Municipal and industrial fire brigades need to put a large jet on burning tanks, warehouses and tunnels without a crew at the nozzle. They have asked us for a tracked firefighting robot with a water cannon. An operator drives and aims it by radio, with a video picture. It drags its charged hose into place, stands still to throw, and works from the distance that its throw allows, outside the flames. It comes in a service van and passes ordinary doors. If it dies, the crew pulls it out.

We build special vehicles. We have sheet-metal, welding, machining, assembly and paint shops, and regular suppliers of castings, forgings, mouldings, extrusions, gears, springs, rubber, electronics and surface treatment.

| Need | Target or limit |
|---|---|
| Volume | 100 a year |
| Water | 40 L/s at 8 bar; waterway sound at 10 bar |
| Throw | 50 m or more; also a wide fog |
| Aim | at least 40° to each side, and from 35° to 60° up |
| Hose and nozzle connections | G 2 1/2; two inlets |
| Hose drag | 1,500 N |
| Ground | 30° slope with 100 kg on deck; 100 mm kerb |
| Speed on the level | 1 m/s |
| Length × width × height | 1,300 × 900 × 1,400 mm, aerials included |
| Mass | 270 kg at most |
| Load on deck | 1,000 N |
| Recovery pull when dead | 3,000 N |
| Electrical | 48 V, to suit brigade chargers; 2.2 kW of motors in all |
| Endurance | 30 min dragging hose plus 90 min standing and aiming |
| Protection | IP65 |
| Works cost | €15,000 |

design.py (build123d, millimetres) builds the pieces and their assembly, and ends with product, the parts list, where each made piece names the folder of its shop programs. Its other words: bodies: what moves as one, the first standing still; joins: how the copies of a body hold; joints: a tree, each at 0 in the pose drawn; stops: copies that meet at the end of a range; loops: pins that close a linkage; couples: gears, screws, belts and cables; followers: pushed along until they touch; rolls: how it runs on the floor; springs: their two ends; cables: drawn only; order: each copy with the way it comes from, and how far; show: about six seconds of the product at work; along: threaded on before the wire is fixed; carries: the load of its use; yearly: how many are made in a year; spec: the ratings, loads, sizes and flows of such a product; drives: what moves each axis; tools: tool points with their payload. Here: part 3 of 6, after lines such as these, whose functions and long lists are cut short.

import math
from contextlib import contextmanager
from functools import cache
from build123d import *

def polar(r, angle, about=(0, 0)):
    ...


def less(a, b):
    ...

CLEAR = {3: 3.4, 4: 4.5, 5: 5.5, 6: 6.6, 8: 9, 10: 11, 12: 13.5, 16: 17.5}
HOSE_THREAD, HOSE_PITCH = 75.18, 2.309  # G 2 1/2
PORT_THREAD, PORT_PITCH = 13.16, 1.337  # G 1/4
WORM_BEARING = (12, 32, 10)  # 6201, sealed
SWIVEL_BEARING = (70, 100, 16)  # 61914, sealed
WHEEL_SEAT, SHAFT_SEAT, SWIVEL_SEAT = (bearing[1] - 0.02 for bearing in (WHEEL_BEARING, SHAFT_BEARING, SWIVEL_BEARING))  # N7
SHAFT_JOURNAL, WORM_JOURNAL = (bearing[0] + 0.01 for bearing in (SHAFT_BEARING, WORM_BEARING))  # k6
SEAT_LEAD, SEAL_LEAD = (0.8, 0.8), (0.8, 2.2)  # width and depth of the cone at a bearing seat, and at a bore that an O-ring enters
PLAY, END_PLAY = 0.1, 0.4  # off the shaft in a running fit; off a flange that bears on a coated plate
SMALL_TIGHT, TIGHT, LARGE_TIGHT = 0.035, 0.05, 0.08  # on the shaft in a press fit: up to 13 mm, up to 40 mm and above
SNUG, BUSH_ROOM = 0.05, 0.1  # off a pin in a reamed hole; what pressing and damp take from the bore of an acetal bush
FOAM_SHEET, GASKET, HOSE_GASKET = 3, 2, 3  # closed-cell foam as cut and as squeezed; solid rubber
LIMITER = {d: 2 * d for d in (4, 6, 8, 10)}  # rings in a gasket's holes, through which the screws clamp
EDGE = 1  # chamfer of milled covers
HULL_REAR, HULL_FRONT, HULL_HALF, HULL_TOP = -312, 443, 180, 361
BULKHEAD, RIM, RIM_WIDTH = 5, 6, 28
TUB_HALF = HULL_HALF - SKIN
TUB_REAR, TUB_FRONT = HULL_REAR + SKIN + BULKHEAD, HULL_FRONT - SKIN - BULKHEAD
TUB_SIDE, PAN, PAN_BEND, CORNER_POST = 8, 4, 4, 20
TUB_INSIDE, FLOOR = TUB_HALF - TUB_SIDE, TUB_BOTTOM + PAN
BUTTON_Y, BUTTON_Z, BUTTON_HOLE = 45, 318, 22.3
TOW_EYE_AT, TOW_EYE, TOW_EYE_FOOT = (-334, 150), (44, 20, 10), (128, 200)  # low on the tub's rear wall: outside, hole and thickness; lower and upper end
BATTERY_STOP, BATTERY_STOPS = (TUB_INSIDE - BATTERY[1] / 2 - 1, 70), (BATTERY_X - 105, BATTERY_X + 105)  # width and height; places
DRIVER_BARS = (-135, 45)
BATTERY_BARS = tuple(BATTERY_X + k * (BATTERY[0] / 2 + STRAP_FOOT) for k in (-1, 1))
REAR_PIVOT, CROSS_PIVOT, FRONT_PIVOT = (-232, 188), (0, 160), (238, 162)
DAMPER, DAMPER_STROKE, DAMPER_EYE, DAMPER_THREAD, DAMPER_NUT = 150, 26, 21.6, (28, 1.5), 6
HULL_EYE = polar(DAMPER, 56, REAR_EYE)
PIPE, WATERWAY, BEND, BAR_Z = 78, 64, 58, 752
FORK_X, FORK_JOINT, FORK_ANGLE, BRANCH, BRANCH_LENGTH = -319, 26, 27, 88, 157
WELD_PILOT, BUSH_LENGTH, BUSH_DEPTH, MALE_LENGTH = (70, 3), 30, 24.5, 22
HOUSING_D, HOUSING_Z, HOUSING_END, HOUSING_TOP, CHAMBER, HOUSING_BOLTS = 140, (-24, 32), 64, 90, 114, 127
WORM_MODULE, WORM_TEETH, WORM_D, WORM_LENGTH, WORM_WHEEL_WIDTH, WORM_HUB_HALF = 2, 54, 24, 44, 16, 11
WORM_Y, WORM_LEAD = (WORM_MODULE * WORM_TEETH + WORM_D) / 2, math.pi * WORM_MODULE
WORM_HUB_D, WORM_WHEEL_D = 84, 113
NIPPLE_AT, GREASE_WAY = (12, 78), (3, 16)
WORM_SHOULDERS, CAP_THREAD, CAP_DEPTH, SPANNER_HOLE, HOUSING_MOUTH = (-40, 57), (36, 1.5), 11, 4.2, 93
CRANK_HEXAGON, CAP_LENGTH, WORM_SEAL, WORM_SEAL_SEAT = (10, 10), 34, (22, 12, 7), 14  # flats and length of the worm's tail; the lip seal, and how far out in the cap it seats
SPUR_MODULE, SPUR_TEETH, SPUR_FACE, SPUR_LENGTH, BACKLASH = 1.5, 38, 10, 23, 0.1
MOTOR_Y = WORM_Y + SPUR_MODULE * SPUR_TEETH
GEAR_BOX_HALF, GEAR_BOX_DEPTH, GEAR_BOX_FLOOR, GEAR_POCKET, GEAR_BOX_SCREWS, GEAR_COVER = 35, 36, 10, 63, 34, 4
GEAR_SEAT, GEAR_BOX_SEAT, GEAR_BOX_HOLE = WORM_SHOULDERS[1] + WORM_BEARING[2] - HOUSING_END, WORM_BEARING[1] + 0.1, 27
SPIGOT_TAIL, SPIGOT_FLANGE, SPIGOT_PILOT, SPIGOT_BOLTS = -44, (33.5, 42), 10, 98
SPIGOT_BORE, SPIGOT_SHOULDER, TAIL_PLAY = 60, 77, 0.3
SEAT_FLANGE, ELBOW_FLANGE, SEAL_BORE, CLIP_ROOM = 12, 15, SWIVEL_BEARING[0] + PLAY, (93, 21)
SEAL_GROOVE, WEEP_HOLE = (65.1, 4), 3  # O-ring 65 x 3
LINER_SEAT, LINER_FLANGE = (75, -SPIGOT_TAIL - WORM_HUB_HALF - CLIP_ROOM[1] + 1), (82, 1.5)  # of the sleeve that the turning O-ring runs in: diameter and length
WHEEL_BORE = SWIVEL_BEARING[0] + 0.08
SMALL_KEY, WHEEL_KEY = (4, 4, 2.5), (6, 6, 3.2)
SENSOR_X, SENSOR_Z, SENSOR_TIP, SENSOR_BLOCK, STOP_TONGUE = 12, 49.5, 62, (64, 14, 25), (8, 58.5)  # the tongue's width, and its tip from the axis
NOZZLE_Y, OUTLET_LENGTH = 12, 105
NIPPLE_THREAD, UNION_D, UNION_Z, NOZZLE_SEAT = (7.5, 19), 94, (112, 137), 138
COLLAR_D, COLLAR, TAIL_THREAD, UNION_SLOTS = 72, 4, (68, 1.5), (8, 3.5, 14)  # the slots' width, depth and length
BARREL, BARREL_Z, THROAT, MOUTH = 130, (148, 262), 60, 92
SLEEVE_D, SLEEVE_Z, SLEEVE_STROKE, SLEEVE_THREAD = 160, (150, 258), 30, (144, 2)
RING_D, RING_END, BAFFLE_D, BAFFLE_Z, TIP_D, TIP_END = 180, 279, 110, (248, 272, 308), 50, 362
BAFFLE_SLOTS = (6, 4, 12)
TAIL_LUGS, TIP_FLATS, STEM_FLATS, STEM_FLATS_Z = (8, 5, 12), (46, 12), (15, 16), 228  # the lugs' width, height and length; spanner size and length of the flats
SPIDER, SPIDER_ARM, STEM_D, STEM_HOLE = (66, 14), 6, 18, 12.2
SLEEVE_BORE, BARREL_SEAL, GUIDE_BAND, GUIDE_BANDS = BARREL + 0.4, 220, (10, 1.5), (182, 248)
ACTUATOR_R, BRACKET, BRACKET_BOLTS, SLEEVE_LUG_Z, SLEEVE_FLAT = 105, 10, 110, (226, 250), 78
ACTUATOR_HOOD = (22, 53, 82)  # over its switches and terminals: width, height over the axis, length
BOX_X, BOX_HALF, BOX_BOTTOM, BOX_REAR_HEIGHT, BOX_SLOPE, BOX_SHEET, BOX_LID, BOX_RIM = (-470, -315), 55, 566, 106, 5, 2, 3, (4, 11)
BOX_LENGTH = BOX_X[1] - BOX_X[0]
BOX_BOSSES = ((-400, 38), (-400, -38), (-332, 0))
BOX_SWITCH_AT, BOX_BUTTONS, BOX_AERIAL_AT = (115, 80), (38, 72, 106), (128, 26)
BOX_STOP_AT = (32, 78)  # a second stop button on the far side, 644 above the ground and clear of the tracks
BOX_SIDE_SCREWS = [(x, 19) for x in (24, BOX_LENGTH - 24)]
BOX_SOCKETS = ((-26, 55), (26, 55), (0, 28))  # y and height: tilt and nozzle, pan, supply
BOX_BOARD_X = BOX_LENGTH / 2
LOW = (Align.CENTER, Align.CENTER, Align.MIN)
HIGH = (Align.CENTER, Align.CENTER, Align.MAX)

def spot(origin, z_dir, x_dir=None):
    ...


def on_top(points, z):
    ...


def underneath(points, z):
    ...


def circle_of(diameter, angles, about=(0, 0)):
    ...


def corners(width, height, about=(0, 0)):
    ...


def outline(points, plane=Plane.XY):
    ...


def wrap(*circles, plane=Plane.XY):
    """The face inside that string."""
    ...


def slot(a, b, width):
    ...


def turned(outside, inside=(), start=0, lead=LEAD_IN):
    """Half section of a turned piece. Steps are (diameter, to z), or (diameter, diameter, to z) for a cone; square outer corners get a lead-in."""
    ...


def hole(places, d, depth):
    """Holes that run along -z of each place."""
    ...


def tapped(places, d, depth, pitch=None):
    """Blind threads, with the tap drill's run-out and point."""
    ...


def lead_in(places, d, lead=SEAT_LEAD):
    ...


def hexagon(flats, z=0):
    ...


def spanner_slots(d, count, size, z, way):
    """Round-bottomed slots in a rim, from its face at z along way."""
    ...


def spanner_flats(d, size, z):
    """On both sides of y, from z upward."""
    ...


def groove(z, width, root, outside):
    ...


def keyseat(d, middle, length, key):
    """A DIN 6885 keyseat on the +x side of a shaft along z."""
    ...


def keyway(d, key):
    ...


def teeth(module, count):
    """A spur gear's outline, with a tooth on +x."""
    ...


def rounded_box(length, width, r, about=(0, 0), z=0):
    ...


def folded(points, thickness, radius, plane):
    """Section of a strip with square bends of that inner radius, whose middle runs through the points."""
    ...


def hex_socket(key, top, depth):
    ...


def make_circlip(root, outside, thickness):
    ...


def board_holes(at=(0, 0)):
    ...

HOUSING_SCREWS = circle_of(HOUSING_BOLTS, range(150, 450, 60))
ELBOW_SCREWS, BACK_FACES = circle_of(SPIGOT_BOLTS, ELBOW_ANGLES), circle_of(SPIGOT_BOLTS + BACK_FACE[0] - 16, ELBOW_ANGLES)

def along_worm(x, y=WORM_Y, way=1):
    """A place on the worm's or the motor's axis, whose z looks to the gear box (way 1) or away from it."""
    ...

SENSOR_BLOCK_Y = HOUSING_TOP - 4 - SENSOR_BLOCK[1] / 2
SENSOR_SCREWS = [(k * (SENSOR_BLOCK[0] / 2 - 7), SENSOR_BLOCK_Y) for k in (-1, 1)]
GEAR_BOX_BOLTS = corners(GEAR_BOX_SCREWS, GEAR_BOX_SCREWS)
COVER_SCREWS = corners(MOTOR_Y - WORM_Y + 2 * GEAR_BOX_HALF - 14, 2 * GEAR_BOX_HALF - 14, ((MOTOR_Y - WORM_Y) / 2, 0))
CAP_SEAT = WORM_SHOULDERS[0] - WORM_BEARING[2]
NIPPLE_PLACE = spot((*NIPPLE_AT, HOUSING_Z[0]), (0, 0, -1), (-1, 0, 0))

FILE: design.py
def make_swivel_housing():
    low, high = HOUSING_Z
    with BuildPart() as housing:
        with BuildSketch(Plane.XY.offset(low)) as face:
            Circle(HOUSING_D / 2)
            add(rounded_box(2 * HOUSING_END, HOUSING_TOP, 3, (0, HOUSING_TOP / 2)))
            fillet(face.vertices().filter_by(lambda corner: 0 < corner.Y < HOUSING_TOP / 2), 12)
        extrude(amount=high - low)
        chamfer(housing.edges().group_by(Axis.Z)[-1], EDGE)
        hole(underneath([(0, 0)], low), CHAMBER, WORM_HUB_HALF - low)
        hole(underneath([(0, 0)], low), SWIVEL_SEAT, WORM_HUB_HALF + SWIVEL_BEARING[2] - low)
        lead_in(underneath([(0, 0)], WORM_HUB_HALF), SWIVEL_SEAT)
        hole(underneath([(0, 0)], low), HOUSING_MOUTH, high - low)
        hole(on_top(HOUSING_SCREWS, high), CLEAR[6], high - low)
        tapped(on_top(SENSOR_SCREWS, high), 6, 12)
        hole([along_worm(HOUSING_END)], WORM_BEARING[1], 2 * HOUSING_END)
        hole([along_worm(-HOUSING_END, way=-1)], CAP_THREAD[0] - CAP_THREAD[1], HOUSING_END + CAP_SEAT)
        hole([along_worm(-HOUSING_END, way=-1)], CAP_THREAD[0], CAP_DEPTH)
        tapped([along_worm(HOUSING_END) * p for p in on_top(GEAR_BOX_BOLTS, 0)], 5, 12)
        tapped([NIPPLE_PLACE], 6, 8)
        hole([NIPPLE_PLACE], *GREASE_WAY)
    return housing.part


SPIGOT_SEALS = (SPIGOT_TAIL + 5, SPIGOT_FLANGE[1] + 5.5)
SPIGOT_CLIP = (67, 81, 2.5)  # DIN 471
SPIGOT_KEY_LENGTH = 18


def make_spigot():
    """Its tail is turned down, so that only the O-ring touches the bore."""
    d, end = SWIVEL_BEARING[0], SPIGOT_FLANGE[1] + SPIGOT_PILOT
    bearing, tail = WORM_HUB_HALF + SWIVEL_BEARING[2], -WORM_HUB_HALF - CLIP_ROOM[1]
    with BuildPart() as spigot:
        revolve(turned([(d - TAIL_PLAY, tail - 1), (d - TAIL_PLAY, d, tail), (d, bearing), (SPIGOT_SHOULDER, SPIGOT_FLANGE[0]), (CHAMBER, SPIGOT_FLANGE[1]), (d, end)],
                       [(WATERWAY, SPIGOT_BORE, SPIGOT_TAIL + 3), (SPIGOT_BORE, end)], start=SPIGOT_TAIL), Axis.Z)
        for z in SPIGOT_SEALS:
            groove(z - SEAL_GROOVE[1] / 2, SEAL_GROOVE[1], SEAL_GROOVE[0], 80)
        groove(-bearing - 2.65, 2.65, SPIGOT_CLIP[0], 80)
        keyseat(d, 0, SPIGOT_KEY_LENGTH, WHEEL_KEY)
        hole(on_top(ELBOW_SCREWS, SPIGOT_FLANGE[1]), 8, SPIGOT_FLANGE[1] - SPIGOT_FLANGE[0])
    return spigot.part


def make_seal_sleeve():
    """The turning O-ring runs in it instead of the casting; z = 0 under its flange. It is bonded in, and comes out again with heat."""
    (seat, depth), top = LINER_SEAT, LINER_FLANGE[1]
    with BuildPart() as sleeve:
        revolve(turned([(seat - SNUG, 0), LINER_FLANGE], [(SEAL_BORE, top - SEAL_LEAD[1]), (SEAL_BORE, SEAL_BORE + 2 * SEAL_LEAD[0], top)], start=0.2 - depth, lead=0.4), Axis.Z)
    return sleeve.part


def involute(angle):
    return math.tan(angle) - angle


def wheel_gap(z):
    """Section at that height of the worm wheel's tooth gap on +y; each flank is the involute that fits the worm's flank as this plane cuts it."""
    pitch, flank, rise, r = WORM_MODULE * WORM_TEETH / 2, math.tan(math.radians(20)), WORM_LEAD / math.tau, WORM_D / 2 + WORM_MODULE / 4
    root, rim, y = WORM_Y - math.sqrt((WORM_D / 2 + 1.25 * WORM_MODULE) ** 2 - z * z), WORM_WHEEL_D / 2 + 0.2, math.sqrt(r * r - z * z)
    half, flanks = WORM_LEAD / 4 + BACKLASH / 2 - (r - WORM_D / 2) * flank, []
    for side in (1, -1):
        slope = rise * z / r ** 2 - side * flank * y / r
        on_pitch, pressure = side * half - rise * math.atan2(z, y) + slope * (WORM_D / 2 - y), math.atan(abs(slope))
        turns = {at: on_pitch / pitch + side * (involute(math.acos(pitch * math.cos(pressure) / at)) - involute(pressure)) for at in (root, (root + rim) / 2, rim)}
        flanks.append([(*polar(at, 90 - math.degrees(turn)), z) for at, turn in turns.items()])
    up, down = flanks
    return Wire([Edge.make_three_point_arc(*up), Edge.make_line(up[2], down[2]), Edge.make_three_point_arc(*down[::-1]), Edge.make_line(down[0], up[0])])


def make_worm_wheel():
    """Throated: its teeth wrap 70 degrees of the worm and bear along a line, with about 270 MPa at the rated 80 N m."""
    half = WORM_WHEEL_WIDTH / 2
    gap = Solid.make_loft([wheel_gap(k * (half + 0.1) / 3) for k in range(-3, 4)])
    with BuildPart() as wheel:
        revolve(turned([(WORM_HUB_D, -half), (WORM_WHEEL_D, half), (WORM_HUB_D, WORM_HUB_HALF)], [(WHEEL_BORE, WORM_HUB_HALF)], start=-WORM_HUB_HALF), Axis.Z)
        Torus(WORM_Y, WORM_D / 2 - WORM_MODULE, mode=Mode.SUBTRACT)
        with PolarLocations(0, WORM_TEETH):
            add(gap, mode=Mode.SUBTRACT)
        keyway(WHEEL_BORE, WHEEL_KEY)
    return wheel.part


WORM_END = HOUSING_END + GEAR_SEAT + SPUR_LENGTH - 0.5
WORM_TAIL, WORM_NECK, SMALL_KEY_LENGTH = -HOUSING_END - CAP_LENGTH - CRANK_HEXAGON[1], 17, 14
SMALL_KEY_Z = WORM_END - 10
WORM_ROOT, WORM_GAP = WORM_D - 2.5 * WORM_MODULE, WORM_LEAD / 2 + BACKLASH / 2


def worm_blank():
    d = WORM_JOURNAL
    with BuildPart() as blank:
        revolve(turned([(d, WORM_SHOULDERS[0]), (WORM_NECK, -WORM_LENGTH / 2), (WORM_D + 2 * WORM_MODULE, WORM_LENGTH / 2), (WORM_NECK, WORM_SHOULDERS[1]), (d, WORM_END)], start=WORM_TAIL), Axis.Z)
        tapped(on_top([(0, 0)], WORM_END), 4, 10)
    return blank.part


def make_worm():
    """Single start, right-handed; the hexagon on its tail takes a ratchet spanner when the power fails."""
    flank, tip = math.tan(math.radians(20)), WORM_D / 2 + WORM_MODULE
    gap = [(r, k * (WORM_GAP / 2 + (r - WORM_D / 2) * flank)) for r, k in ((WORM_ROOT / 2, -1), (tip + 0.5, -1), (tip + 0.5, 1), (WORM_ROOT / 2, 1))]
    turn = Solid.sweep(outline(gap, Plane.XZ), Wire([Edge.make_helix(WORM_LEAD, WORM_LEAD, WORM_D / 2)]), is_frenet=True)
    d = WORM_BEARING[0]
    with BuildPart() as worm:
        add(worm_blank())
        for k in range(-4, 4):
            add(Pos(0, 0, k * WORM_LEAD) * turn, mode=Mode.SUBTRACT)
        keyseat(d, SMALL_KEY_Z, SMALL_KEY_LENGTH, SMALL_KEY)
        with BuildSketch(Plane.XY.offset(WORM_TAIL)):
            Circle(d)
            add(hexagon(CRANK_HEXAGON[0]), mode=Mode.SUBTRACT)
        extrude(amount=CRANK_HEXAGON[1], mode=Mode.SUBTRACT)
    return worm.part


def make_worm_cap():
    """z = 0 on the housing; its nose holds the worm's bearing, and a lip seal inside it shuts the way along the tail."""
    nose = -HOUSING_END - CAP_SEAT
    with BuildPart() as cap:
        revolve(turned([(31.5, -9.5), (CAP_THREAD[0], -3), (33.5, 0), (44, CAP_LENGTH - 4), (44, 38, CAP_LENGTH)], [(WORM_SEAL[0], WORM_SEAL_SEAT), (WORM_SEAL[1] + 1, CAP_LENGTH)], start=nose), Axis.Z)
        hole(on_top(circle_of(29, (0, 180)), CAP_LENGTH), SPANNER_HOLE, 5)
    return cap.part


def make_spur_gear():
    with BuildPart() as gear:
        extrude(Pos(0, 0, SPUR_LENGTH) * teeth(SPUR_MODULE, SPUR_TEETH), amount=-SPUR_FACE, dir=(0, 0, 1))
        revolve(turned([(21, SPUR_LENGTH - 1)]), Axis.Z)
        Cylinder(WORM_BEARING[0] / 2, 4 * SPUR_LENGTH, mode=Mode.SUBTRACT)
        keyway(WORM_BEARING[0], SMALL_KEY)
    return gear.part


GEAR_AXES = [(0, 0), (MOTOR_Y - WORM_Y, 0)]
GEAR_BOX_HOLES = [p for at in GEAR_AXES for p in corners(GEAR_BOX_SCREWS, GEAR_BOX_SCREWS, at)]


def gear_box_face():
    return rounded_box(MOTOR_Y - WORM_Y + 2 * GEAR_BOX_HALF, 2 * GEAR_BOX_HALF, 7, ((MOTOR_Y - WORM_Y) / 2, 0))


def make_gear_box():
    """The origin is on the worm's axis, z = 0 against the housing and the motor."""
    with BuildPart() as box:
        extrude(gear_box_face(), amount=GEAR_BOX_DEPTH)
        extrude(Plane.XY.offset(GEAR_BOX_FLOOR) * slot(*GEAR_AXES, GEAR_POCKET), amount=GEAR_BOX_DEPTH, mode=Mode.SUBTRACT)
        hole(underneath(GEAR_AXES, 0), GEAR_BOX_SEAT, GEAR_SEAT)
        hole(underneath(GEAR_AXES, 0), GEAR_BOX_HOLE, GEAR_BOX_FLOOR)
        hole(on_top(GEAR_BOX_HOLES, GEAR_BOX_FLOOR), CLEAR[5], GEAR_BOX_FLOOR)
        tapped(on_top(COVER_SCREWS, GEAR_BOX_DEPTH), 4, 12)
    return box.part


def make_gear_cover():
    with BuildPart() as cover:
        extrude(gear_box_face(), amount=GEAR_COVER)
        hole(on_top(COVER_SCREWS, GEAR_COVER), CLEAR[4], GEAR_COVER)
    return cover.part


def make_gear_gasket():
    with BuildPart() as gasket:
        extrude(gear_box_face(), amount=FOAM_SHEET)
        extrude(slot(*GEAR_AXES, GEAR_POCKET - 7), amount=FOAM_SHEET, mode=Mode.SUBTRACT)
        hole(on_top(COVER_SCREWS, FOAM_SHEET), LIMITER[4], FOAM_SHEET)
    return gasket.part


MONITOR_MOTOR, MOTOR_SEAM, MOTOR_END_RING = (60, 40, 148), 75, (26, 36)  # the square head's side and length, length in all; where the motor meets its gear head


def make_monitor_motor():
    """Its pilot ends 1 short of the shaft's shoulder, which the gear is clamped against."""
    side, head, length = MONITOR_MOTOR
    with BuildPart() as motor:
        extrude(rounded_box(side, side, 5), amount=-head)
        revolve(turned([(48, side - 2, 6 - length), (side - 2, -head)], start=-length), Axis.Z)
        groove(-MOTOR_SEAM - 1, 2, side - 4, side)
        groove(-length, 1, *MOTOR_END_RING)
        Cylinder(WORM_BEARING[1] / 2, GEAR_SEAT - 1, align=LOW)
        hole(on_top([(0, 0)], GEAR_SEAT), 16.1, 12)
        hole(on_top(GEAR_BOX_BOLTS, 0), 5, 12)
    return motor.part


def make_monitor_motor_shaft():
    end = WORM_END - HOUSING_END
    with BuildPart() as shaft:
        revolve(turned([(16, GEAR_SEAT), (WORM_BEARING[0], end)], start=GEAR_SEAT - 11.9, lead=0.3), Axis.Z)
        keyseat(WORM_BEARING[0], SMALL_KEY_Z - HOUSING_END, SMALL_KEY_LENGTH, SMALL_KEY)
        hole(on_top([(0, 0)], end), 4, 10)
    return shaft.part


def make_sensor_block():
    """Holds both limit switches; 3 degrees past either, the limit bolt meets the tongue between them."""
    length, width, height = SENSOR_BLOCK
    with BuildPart() as block:
        with BuildSketch() as face:
            Rectangle(length, width)
            Rectangle(STOP_TONGUE[0], SENSOR_BLOCK_Y - STOP_TONGUE[1], align=(Align.CENTER, Align.MAX))
            fillet(face.vertices().filter_by(lambda corner: abs(corner.X) < STOP_TONGUE[0] and corner.Y > -width), 3.5)
        extrude(amount=height)
        hole(on_top([(x, 0) for x, y in SENSOR_SCREWS], height), CLEAR[6], height)
        hole([spot((k * SENSOR_X, width / 2, SENSOR_Z - HOUSING_Z[1]), (0, 1, 0)) for k in (-1, 1)], 8, width)
    return block.part


def make_gauge():
    with BuildPart() as gauge:
        revolve(turned([(PORT_THREAD, 0), (15, 14), (62, 34), (66, 41)], [(0, 39), (57, 41)], start=-11, lead=1), Axis.Z)
    return gauge.part


def make_gauge_dial():
    with BuildPart() as dial:
        Cylinder(28.4, 1, align=LOW)
        with PolarLocations(23, 9, -45, 303.75), Locations((0, 0, 1)):
            Box(6, 0.8, 0.6, mode=Mode.SUBTRACT)
        extrude(outline([polar(22, 225), polar(4, 15), polar(4, 75)]), amount=1.6)
    return dial.part


def make_port_plug():
    with BuildPart() as plug:
        revolve(turned([(PORT_THREAD, 0), (18, 3)], start=-11), Axis.Z)
        hex_socket(6, 3, 7)
    return plug.part


# ================================================================ nozzle: z is measured from the tilt axis, y is up
BRACKET_SCREWS = circle_of(BRACKET_BOLTS, range(45, 360, 90))
ACTUATOR_AT = (0, -ACTUATOR_R)
ACTUATOR_SCREWS = corners(36, 36, ACTUATOR_AT)
NOZZLE_START, COLLAR_Z = NOZZLE_SEAT + 15, OUTLET_LENGTH + NIPPLE_THREAD[1] + BUSH_DEPTH - MALE_LENGTH
UNION_RELIEF = OUTLET_LENGTH + NIPPLE_THREAD[1] - 0.5
BARREL_GROOVE, BAND_GROOVE = SLEEVE_BORE - 5.2, SLEEVE_BORE - PLAY - 2 * GUIDE_BAND[1]
LUG_SCREWS = [spot((k * 9, -ACTUATOR_R - 10, sum(SLEEVE_LUG_Z) / 2), (0, -1, 0)) for k in (-1, 1)]


def make_nozzle_body():
    rear, front = BARREL_Z
    with BuildPart() as body:
        revolve(turned([(BRANCH, rear), (BARREL, front)],
                       [(TAIL_THREAD[0], NOZZLE_START), (SPIDER[0], NOZZLE_START + SPIDER[1]), (THROAT, front - 50), (THROAT, MOUTH, front)], start=NOZZLE_SEAT), Axis.Z)
        groove(NOZZLE_START - 3, 3, 0, TAIL_THREAD[0] + 0.6)
        groove(BARREL_SEAL - 2, 4, BARREL_GROOVE, BARREL + 2)
        for z in GUIDE_BANDS:
            groove(z - 0.1, GUIDE_BAND[0] + 0.2, BAND_GROOVE, BARREL + 2)
        tapped(underneath(BRACKET_SCREWS, rear), 6, 14)
    return body.part


def tail_window():
    """The bore between the tail's two lugs."""
    width, height, length = TAIL_LUGS
    with BuildSketch(mode=Mode.PRIVATE) as window:
        Circle(THROAT / 2)
        with BuildSketch(mode=Mode.SUBTRACT):
            Rectangle(2 * THROAT, width)
            Circle(THROAT / 2 - height, mode=Mode.SUBTRACT)
        fillet(window.vertices().filter_by(lambda corner: abs(corner.X) > THROAT / 2 - 1), 3.5)
    return window.face()


def make_nozzle_tail():
    """Screwed into the body against the spider, by a bar across the two lugs in its bore; its collar keeps the union nut."""
    width, height, length = TAIL_LUGS
    with BuildPart() as tail:
        revolve(turned([(COLLAR_D, COLLAR_Z + COLLAR), (TAIL_THREAD[0], NOZZLE_START)], [(THROAT - 2 * height, COLLAR_Z + length), (THROAT, NOZZLE_START)], start=COLLAR_Z, lead=0.3), Axis.Z)
        extrude(Pos(0, 0, COLLAR_Z) * tail_window(), amount=length, mode=Mode.SUBTRACT)
    return tail.part


def make_union_nut():
    """G 2 1/2; it draws the nozzle onto the outlet, with the actuator wherever it is held."""
    rear, front = UNION_Z
    with BuildPart() as nut:
        revolve(turned([(UNION_D, front)], [(HOSE_THREAD, COLLAR_Z + COLLAR), (TAIL_THREAD[0] + 0.3, front)], start=rear, lead=0.3), Axis.Z)
        groove(UNION_RELIEF, COLLAR_Z + COLLAR - UNION_RELIEF, 0, HOSE_THREAD + 0.8)
        spanner_slots(UNION_D, 6, UNION_SLOTS, rear, 1)
    return nut.part


def make_guide_band():
    width, thickness = GUIDE_BAND
    return make_circlip(BAND_GROOVE, BAND_GROOVE + 2 * thickness, width)


def make_spider():
    """Holds the stem in the middle of the stream."""
    d, thickness = SPIDER
    with BuildPart() as spider:
        revolve(turned([(d + LARGE_TIGHT, thickness)], [(STEM_HOLE, thickness)]), Axis.Z)
        with BuildSketch() as windows:
            Circle(THROAT / 2 - 1)
            Circle(11, mode=Mode.SUBTRACT)
            with PolarLocations(THROAT / 4, 3, 90):
                Rectangle(THROAT / 2, SPIDER_ARM, mode=Mode.SUBTRACT)
            fillet(windows.vertices(), 4)
        extrude(amount=thickness, mode=Mode.SUBTRACT)
    return spider.part


STEM_Z = (NOZZLE_START - 14, NOZZLE_START + SPIDER[1], BAFFLE_Z[0], BAFFLE_Z[2] + 18)


def make_stem():
    tail, spider, baffle, end = STEM_Z
    with BuildPart() as stem:
        revolve(turned([(12, spider), (STEM_D, baffle), (12, end)], start=tail, lead=1), Axis.Z)
        spanner_flats(STEM_D, STEM_FLATS, STEM_FLATS_Z - STEM_FLATS[1] / 2)
    return stem.part


def make_baffle():
    """Its cone leaves 4.6 mm all round the mouth, for 40 L/s at 8 bar, and throws the sheet outward at 62 degrees."""
    rear, edge, front = BAFFLE_Z
    with BuildPart() as baffle:
        revolve(turned([(STEM_D + 2, BAFFLE_D, edge), (BAFFLE_D, front - 22), (BAFFLE_D - 6, front - 3), (BAFFLE_D - 6, BAFFLE_D - 12, front)], [(STEM_HOLE, front)], start=rear), Axis.Z)
        spanner_slots(BAFFLE_D - 6, 4, BAFFLE_SLOTS, front, -1)
    return baffle.part


def make_nozzle_tip():
    """The nut that holds the baffle on the stem."""
    with BuildPart() as tip:
        revolve(turned([(TIP_D, TIP_END - 22), (TIP_D, 28, TIP_END - 3), (28, 20, TIP_END)], start=BAFFLE_Z[2]), Axis.Z)
        tapped(underneath([(0, 0)], BAFFLE_Z[2]), 12, 22)
        spanner_flats(TIP_D, TIP_FLATS, BAFFLE_Z[2])
    return tip.part


def make_pattern_sleeve():
    rear, front = SLEEVE_Z
    with BuildPart() as sleeve:
        revolve(turned([(SLEEVE_D - 10, rear + 30), (SLEEVE_D, front), (SLEEVE_THREAD[0] - 3, front + 3.5), (SLEEVE_THREAD[0], front + 11)], [(SLEEVE_BORE, front + 11)], start=rear, lead=1), Axis.Z)
        with Locations((0, -SLEEVE_FLAT, sum(SLEEVE_LUG_Z) / 2)):
            Box(SLEEVE_D, 10, SLEEVE_LUG_Z[1] - SLEEVE_LUG_Z[0] + 1, align=(Align.CENTER, Align.MAX, Align.CENTER), mode=Mode.SUBTRACT)
        tapped([p * Pos(0, 0, SLEEVE_FLAT - ACTUATOR_R - 10) for p in LUG_SCREWS], 5, 9.5)
    return sleeve.part


def make_fog_ring():
    """Drawn back, its cone lets the sheet spread to 120 degrees; run out, its bore turns the sheet into a jet."""
    rear = SLEEVE_Z[1]
    with BuildPart() as ring:
        revolve(turned([(RING_D - 8, rear + 5), (RING_D, RING_END - 4), (RING_D, RING_D - 8, RING_END)], [(SLEEVE_THREAD[0], rear + 12), (SLEEVE_BORE, rear + 14), (SLEEVE_BORE, 154, RING_END)], start=rear), Axis.Z)
        groove(rear + 9, 3, 0, SLEEVE_THREAD[0] + 0.6)
    return ring.part


def make_sleeve_lug():
    height, length = ACTUATOR_R + 10 - SLEEVE_FLAT, SLEEVE_LUG_Z[1] - SLEEVE_LUG_Z[0]
    with BuildPart() as lug:
        with Locations((0, -SLEEVE_FLAT, SLEEVE_LUG_Z[0])):
            Box(30, height, length, align=(Align.CENTER, Align.MAX, Align.MIN))
        hole(LUG_SCREWS, CLEAR[5], height)
        hole(on_top([ACTUATOR_AT], SLEEVE_LUG_Z[1]), CLEAR[6], length)
    return lug.part


def actuator_hood(play=0):
    width, height, length = ACTUATOR_HOOD
    return rounded_box(width + 2 * play, height + play, 6 + play, (0, (height + play) / 2))


def make_actuator_bracket():
    with BuildPart() as bracket:
        extrude(wrap((0, 0, BARREL / 2 + 1), (-18, -ACTUATOR_R - 18, 9), (18, -ACTUATOR_R - 18, 9)), amount=BRACKET)
        for points, d in (([(0, 0)], BRANCH + 0.6), ([ACTUATOR_AT], 36.6), (BRACKET_SCREWS, CLEAR[6]), (ACTUATOR_SCREWS, CLEAR[4])):
            hole(on_top(points, BRACKET), d, BRACKET)
        extrude(Pos(*ACTUATOR_AT) * actuator_hood(0.3), amount=BRACKET, mode=Mode.SUBTRACT)
    return bracket.part


def make_actuator():
    """z = 0 on the bracket, which the motor passes through."""
    with BuildPart() as case:
        extrude(rounded_box(50, 46, 5), amount=48)
        revolve(turned([(28, 36, -86), (36, 0), (28, 70)], start=-90), Axis.Z)
        extrude(actuator_hood(), amount=-ACTUATOR_HOOD[2])
        hole(on_top([(0, 0)], 70), 14.1, 58)
        hole(underneath(corners(36, 36), 0), 4, 10)
    return case.part


def make_actuator_rod():
    end = SLEEVE_LUG_Z[0] - BARREL_Z[0]
    with BuildPart() as rod:
        revolve(turned([(14, end)], start=12), Axis.Z)
        hole(on_top([(0, 0)], end), 6, 14)
    return rod.part


# ================================================================ control box: the origin is under the middle of its rear wall
BOX_TAN = math.tan(math.radians(BOX_SLOPE))
BOX_INNER = BOX_HALF - BOX_SHEET
BOX_TOP = Location((0, 0, BOX_REAR_HEIGHT), (0, -BOX_SLOPE, 0))
BOX_TOP_LENGTH = BOX_LENGTH / math.cos(math.radians(BOX_SLOPE))
LID_SCREWS = corners(BOX_TOP_LENGTH - 18, 2 * BOX_HALF - 18, (BOX_TOP_LENGTH / 2, 0))
BOX_FEET = [less(p, (BOX_X[0], 0)) for p in BOX_BOSSES]
BOX_SECTION = [(BOX_SHEET / 2, BOX_REAR_HEIGHT), (BOX_SHEET / 2, BOX_SHEET / 2), (BOX_LENGTH - BOX_SHEET / 2, BOX_SHEET / 2), (BOX_LENGTH - BOX_SHEET / 2, BOX_REAR_HEIGHT + (BOX_LENGTH - BOX_SHEET) * BOX_TAN)]


def make_box_wrap():
    t = BOX_SHEET
    with BuildPart() as box:
        extrude(folded(BOX_SECTION, t, t, Plane.XZ), amount=BOX_INNER, both=True)
        hole(on_top(BOX_FEET, t), CLEAR[6], t)
        hole(on_top(board_holes((BOX_BOARD_X, 0)), t), CLEAR[3], t)
        hole([spot((BOX_LENGTH, y, z), (1, 0, 0)) for y, z in BOX_SOCKETS], 16.2, t)
    return box.part


def make_box_side(switched):
    r = 2 * BOX_SHEET
    with BuildPart() as side:
        extrude(wrap((r, r, r), (BOX_LENGTH - r, r, r), (BOX_LENGTH, BOX_REAR_HEIGHT + BOX_LENGTH * BOX_TAN, 0), (0, BOX_REAR_HEIGHT, 0)), amount=BOX_SHEET)
        hole(on_top(BOX_SIDE_SCREWS, BOX_SHEET), CLEAR[3], BOX_SHEET)
        if switched:
            extrude(rounded_box(22.2, 30.2, 0.5, BOX_SWITCH_AT), amount=BOX_SHEET, mode=Mode.SUBTRACT)
        else:
            hole(on_top([BOX_STOP_AT], BOX_SHEET), BUTTON_HOLE, BOX_SHEET)
    return side.part


def box_top_face(inset=0):
    return rounded_box(BOX_TOP_LENGTH - 2 * inset, 2 * (BOX_HALF - inset), 2, (BOX_TOP_LENGTH / 2, 0))


def make_box_rim(thickness=BOX_RIM[0], screw=4):
    with BuildPart() as rim:
        extrude(box_top_face(), amount=thickness)
        extrude(rounded_box(BOX_TOP_LENGTH - 2 * BOX_RIM[1], 2 * (BOX_HALF - BOX_RIM[1]), 12, (BOX_TOP_LENGTH / 2, 0)), amount=thickness, mode=Mode.SUBTRACT)
        hole(on_top(LID_SCREWS, thickness), screw, thickness)
    return rim.part


def make_box_gasket():
    return make_box_rim(FOAM_SHEET, LIMITER[4])


def make_box_lid():
    with BuildPart() as lid:
        extrude(box_top_face(), amount=BOX_LID)
        hole(on_top(LID_SCREWS, BOX_LID), CLEAR[4], BOX_LID)
        hole(on_top([(x, -8) for x in BOX_BUTTONS], BOX_LID), 16.2, BOX_LID)
        hole(on_top([BOX_AERIAL_AT], BOX_LID), 12.2, BOX_LID)
    return lid.part


def make_rocker_switch():
    with BuildPart() as switch:
        Box(22, 30, 20, align=HIGH)
        Box(25, 33, 2, align=LOW)
        extrude([outline([(k * 14.9, -BOX_SHEET - 0.05), (k * 15.7, -BOX_SHEET - 0.05), (k * 14.9, -11)], Plane.YZ) for k in (-1, 1)], amount=5, both=True)
    return switch.part


def make_rocker_key():
    with BuildPart() as key:
        extrude(outline([(-10, 0), (10, 0), (10, 1), (0, 2), (-10, 5)], Plane.YZ), amount=8, both=True)
    return key.part


# ================================================================ where each copy goes, in the order of assembly
PLACED, BODIES, ORDER, OPEN_GROUPS = {}, {"hull": []}, [], []
JOINS, JOINTS, COUPLES, FOLLOWERS, LOOPS, STOPS, SPRINGS, DRIVES, WHEELS = ([] for _ in range(9))
UP, DOWN, FORE, AFT, LEFT, RIGHT = (0, 0, 1), (0, 0, -1), (1, 0, 0), (-1, 0, 0), (0, 1, 0), (0, -1, 0)
SCREW_NAMES = {"ISO4762": "Cap screw", "ISO7380": "Button screw", "ISO7380-2": "Flange screw", "ISO10642": "Sunk screw", "ISO4026": "Set screw"}
SCREWS = {}
# Every screw and screwed fitting goes in with medium thread locker, which also seals those that lead into hull, box or waterway.


def numbers(vector):
    return [round(v, 4) + 0.0 for v in vector]


def axis_of(place, local=UP):
    return numbers(Vector(local).transform(Plane(place).reverse_transform, is_direction=True))


def point_of(place, local):
    return numbers((place * Pos(*local)).position)


def copy(piece, place, body="hull"):
    PLACED.setdefault(piece, []).append(place)
    BODIES.setdefault(body, []).append(name := f"{piece}-{len(PLACED[piece])}")
    return name


def put(names, way=None, travel=None, **more):
    (OPEN_GROUPS[-1] if OPEN_GROUPS else ORDER).append({"put": names, **({"from": numbers(way), "travel": travel} if way else {}), **more})


def fit(piece, place, way=None, travel=None, body="hull", **joins):
    """One copy, or one at each of a list of places, in one step; joins: press=[copies], weld=[copies] and so on."""
    more = {word: joins.pop(word) for word in ("path", "in_place", "lead", "at") if word in joins}
    names = [copy(piece, p, body) for p in (place if isinstance(place, list) else [place])]
    put(names, way, travel, **more)
    JOINS.extend([name, other, kind] for kind, others in joins.items() for other in others for name in names)
    return names if isinstance(place, list) else names[0]


def screws(standard, d, length, places, body="hull", then=(), **joins):
    """then: the further moves of screws that sit deep in the product."""
    piece, way = f"{SCREW_NAMES[standard]} M{d}x{length}", axis_of(places[0])
    SCREWS[piece] = (standard, d, length)
    return fit(piece, places, body=body, path=[[(length + 2) * v for v in way], *then], **joins) if then else fit(piece, places, way, length + 2, body, **joins)


@contextmanager
def group(name, way=None, travel=None, **more):
    """What is built aside and then put in as one."""
    OPEN_GROUPS.append([])
    yield
    ORDER.append({"group": name, "steps": OPEN_GROUPS.pop()})
    put(["@" + name], way, travel, **more)


def joint(name, kind, on, at, axis, **more):
    JOINTS.append({"name": name, "type": kind, "on": on, "moves": name, "at": numbers(at), "axis": numbers(axis), **more})
    return name


def bearing(size, place, way, travel, inner_body, outer_body, shaft=None, seat=None):
    rings = [copy(f"{size} inner ring", place, inner_body), copy(f"{size} outer ring", place, outer_body)]
    put(rings, way, travel)
    JOINS.extend([ring, other, "press"] for ring, other in zip(rings, (shaft, seat)) if other)
    return rings


def upright(y, thickness, at=(0, 0), way=1):
    """For a plate drawn in (x, z) that lies from y to y + thickness; way -1 turns it end for end."""
    return spot((at[0], max(y, y + thickness) if way > 0 else min(y, y + thickness), at[1]), (0, -way, 0), (way, 0, 0))


def across(x):
    return spot((x, 0, 0), FORE, LEFT)


def flipped(place):
    return place * Rot(180, 0, 0)


# ---------------------------------------------------------------- the welded hull
pan = fit("Tub pan", Location())
tub_sides = [fit("Tub side", upright(s * TUB_INSIDE, s * TUB_SIDE), (0, s, 0), 20, weld=[pan]) for s in (-1, 1)]
bosses = [fit("Damper boss", spot((HULL_EYE[0], s * TUB_HALF, HULL_EYE[1]), (0, s, 0)), (0, s, 0), 20, weld=[side]) for s, side in zip((-1, 1), tub_sides)]
pads = [fit("Stub pad", [spot((x, s * TUB_HALF, z), (0, s, 0)) for x, z in (CROSS_PIVOT, FRONT_PIVOT)], (0, s, 0), 20, weld=[side]) for s, side in zip((-1, 1), tub_sides)]
fit("Tow eye", upright(-TOW_EYE[2] / 2, TOW_EYE[2]), AFT, 20, weld=[pan])
fit("Floor bar", [Location((x, 0, FLOOR)) for x in (*DRIVER_BARS, *BATTERY_BARS)], UP, 230, weld=[pan])
for s, side in zip((-1, 1), tub_sides):
    fit("Battery stop", [spot((x - s * TUB_SIDE / 2, s * (TUB_INSIDE - BATTERY_STOP[0]), FLOOR), (s, 0, 0), (0, s, 0)) for x in BATTERY_STOPS], UP, 240, weld=[pan, side])
bulkheads = [fit("Rear bulkhead", across(TUB_REAR - BULKHEAD), AFT, 20, weld=[pan, *tub_sides]), fit("Front bulkhead", across(TUB_FRONT), FORE, 20, weld=[pan, *tub_sides])]
skins = [fit(piece, Location(), (0, s, 0), 40, weld=[side, *bulkheads]) for piece, s, side in zip(("Right hull side", "Left hull side"), (-1, 1), tub_sides)]
fit("Hull rim", Location((0, 0, HULL_TOP - RIM)), UP, 20, weld=[*skins, *bulkheads, *tub_sides])

# ---------------------------------------------------------------- running gear
def swing(pivot, eye, other, way):
    """How far an arm turns until its damper is closed."""
    a, b = math.dist(pivot, eye), math.dist(pivot, other)
    opened, closed = (math.degrees(math.acos((a * a + b * b - c * c) / (2 * a * b))) for c in (DAMPER, DAMPER - DAMPER_STROKE))
    return way * round(opened - closed, 2)
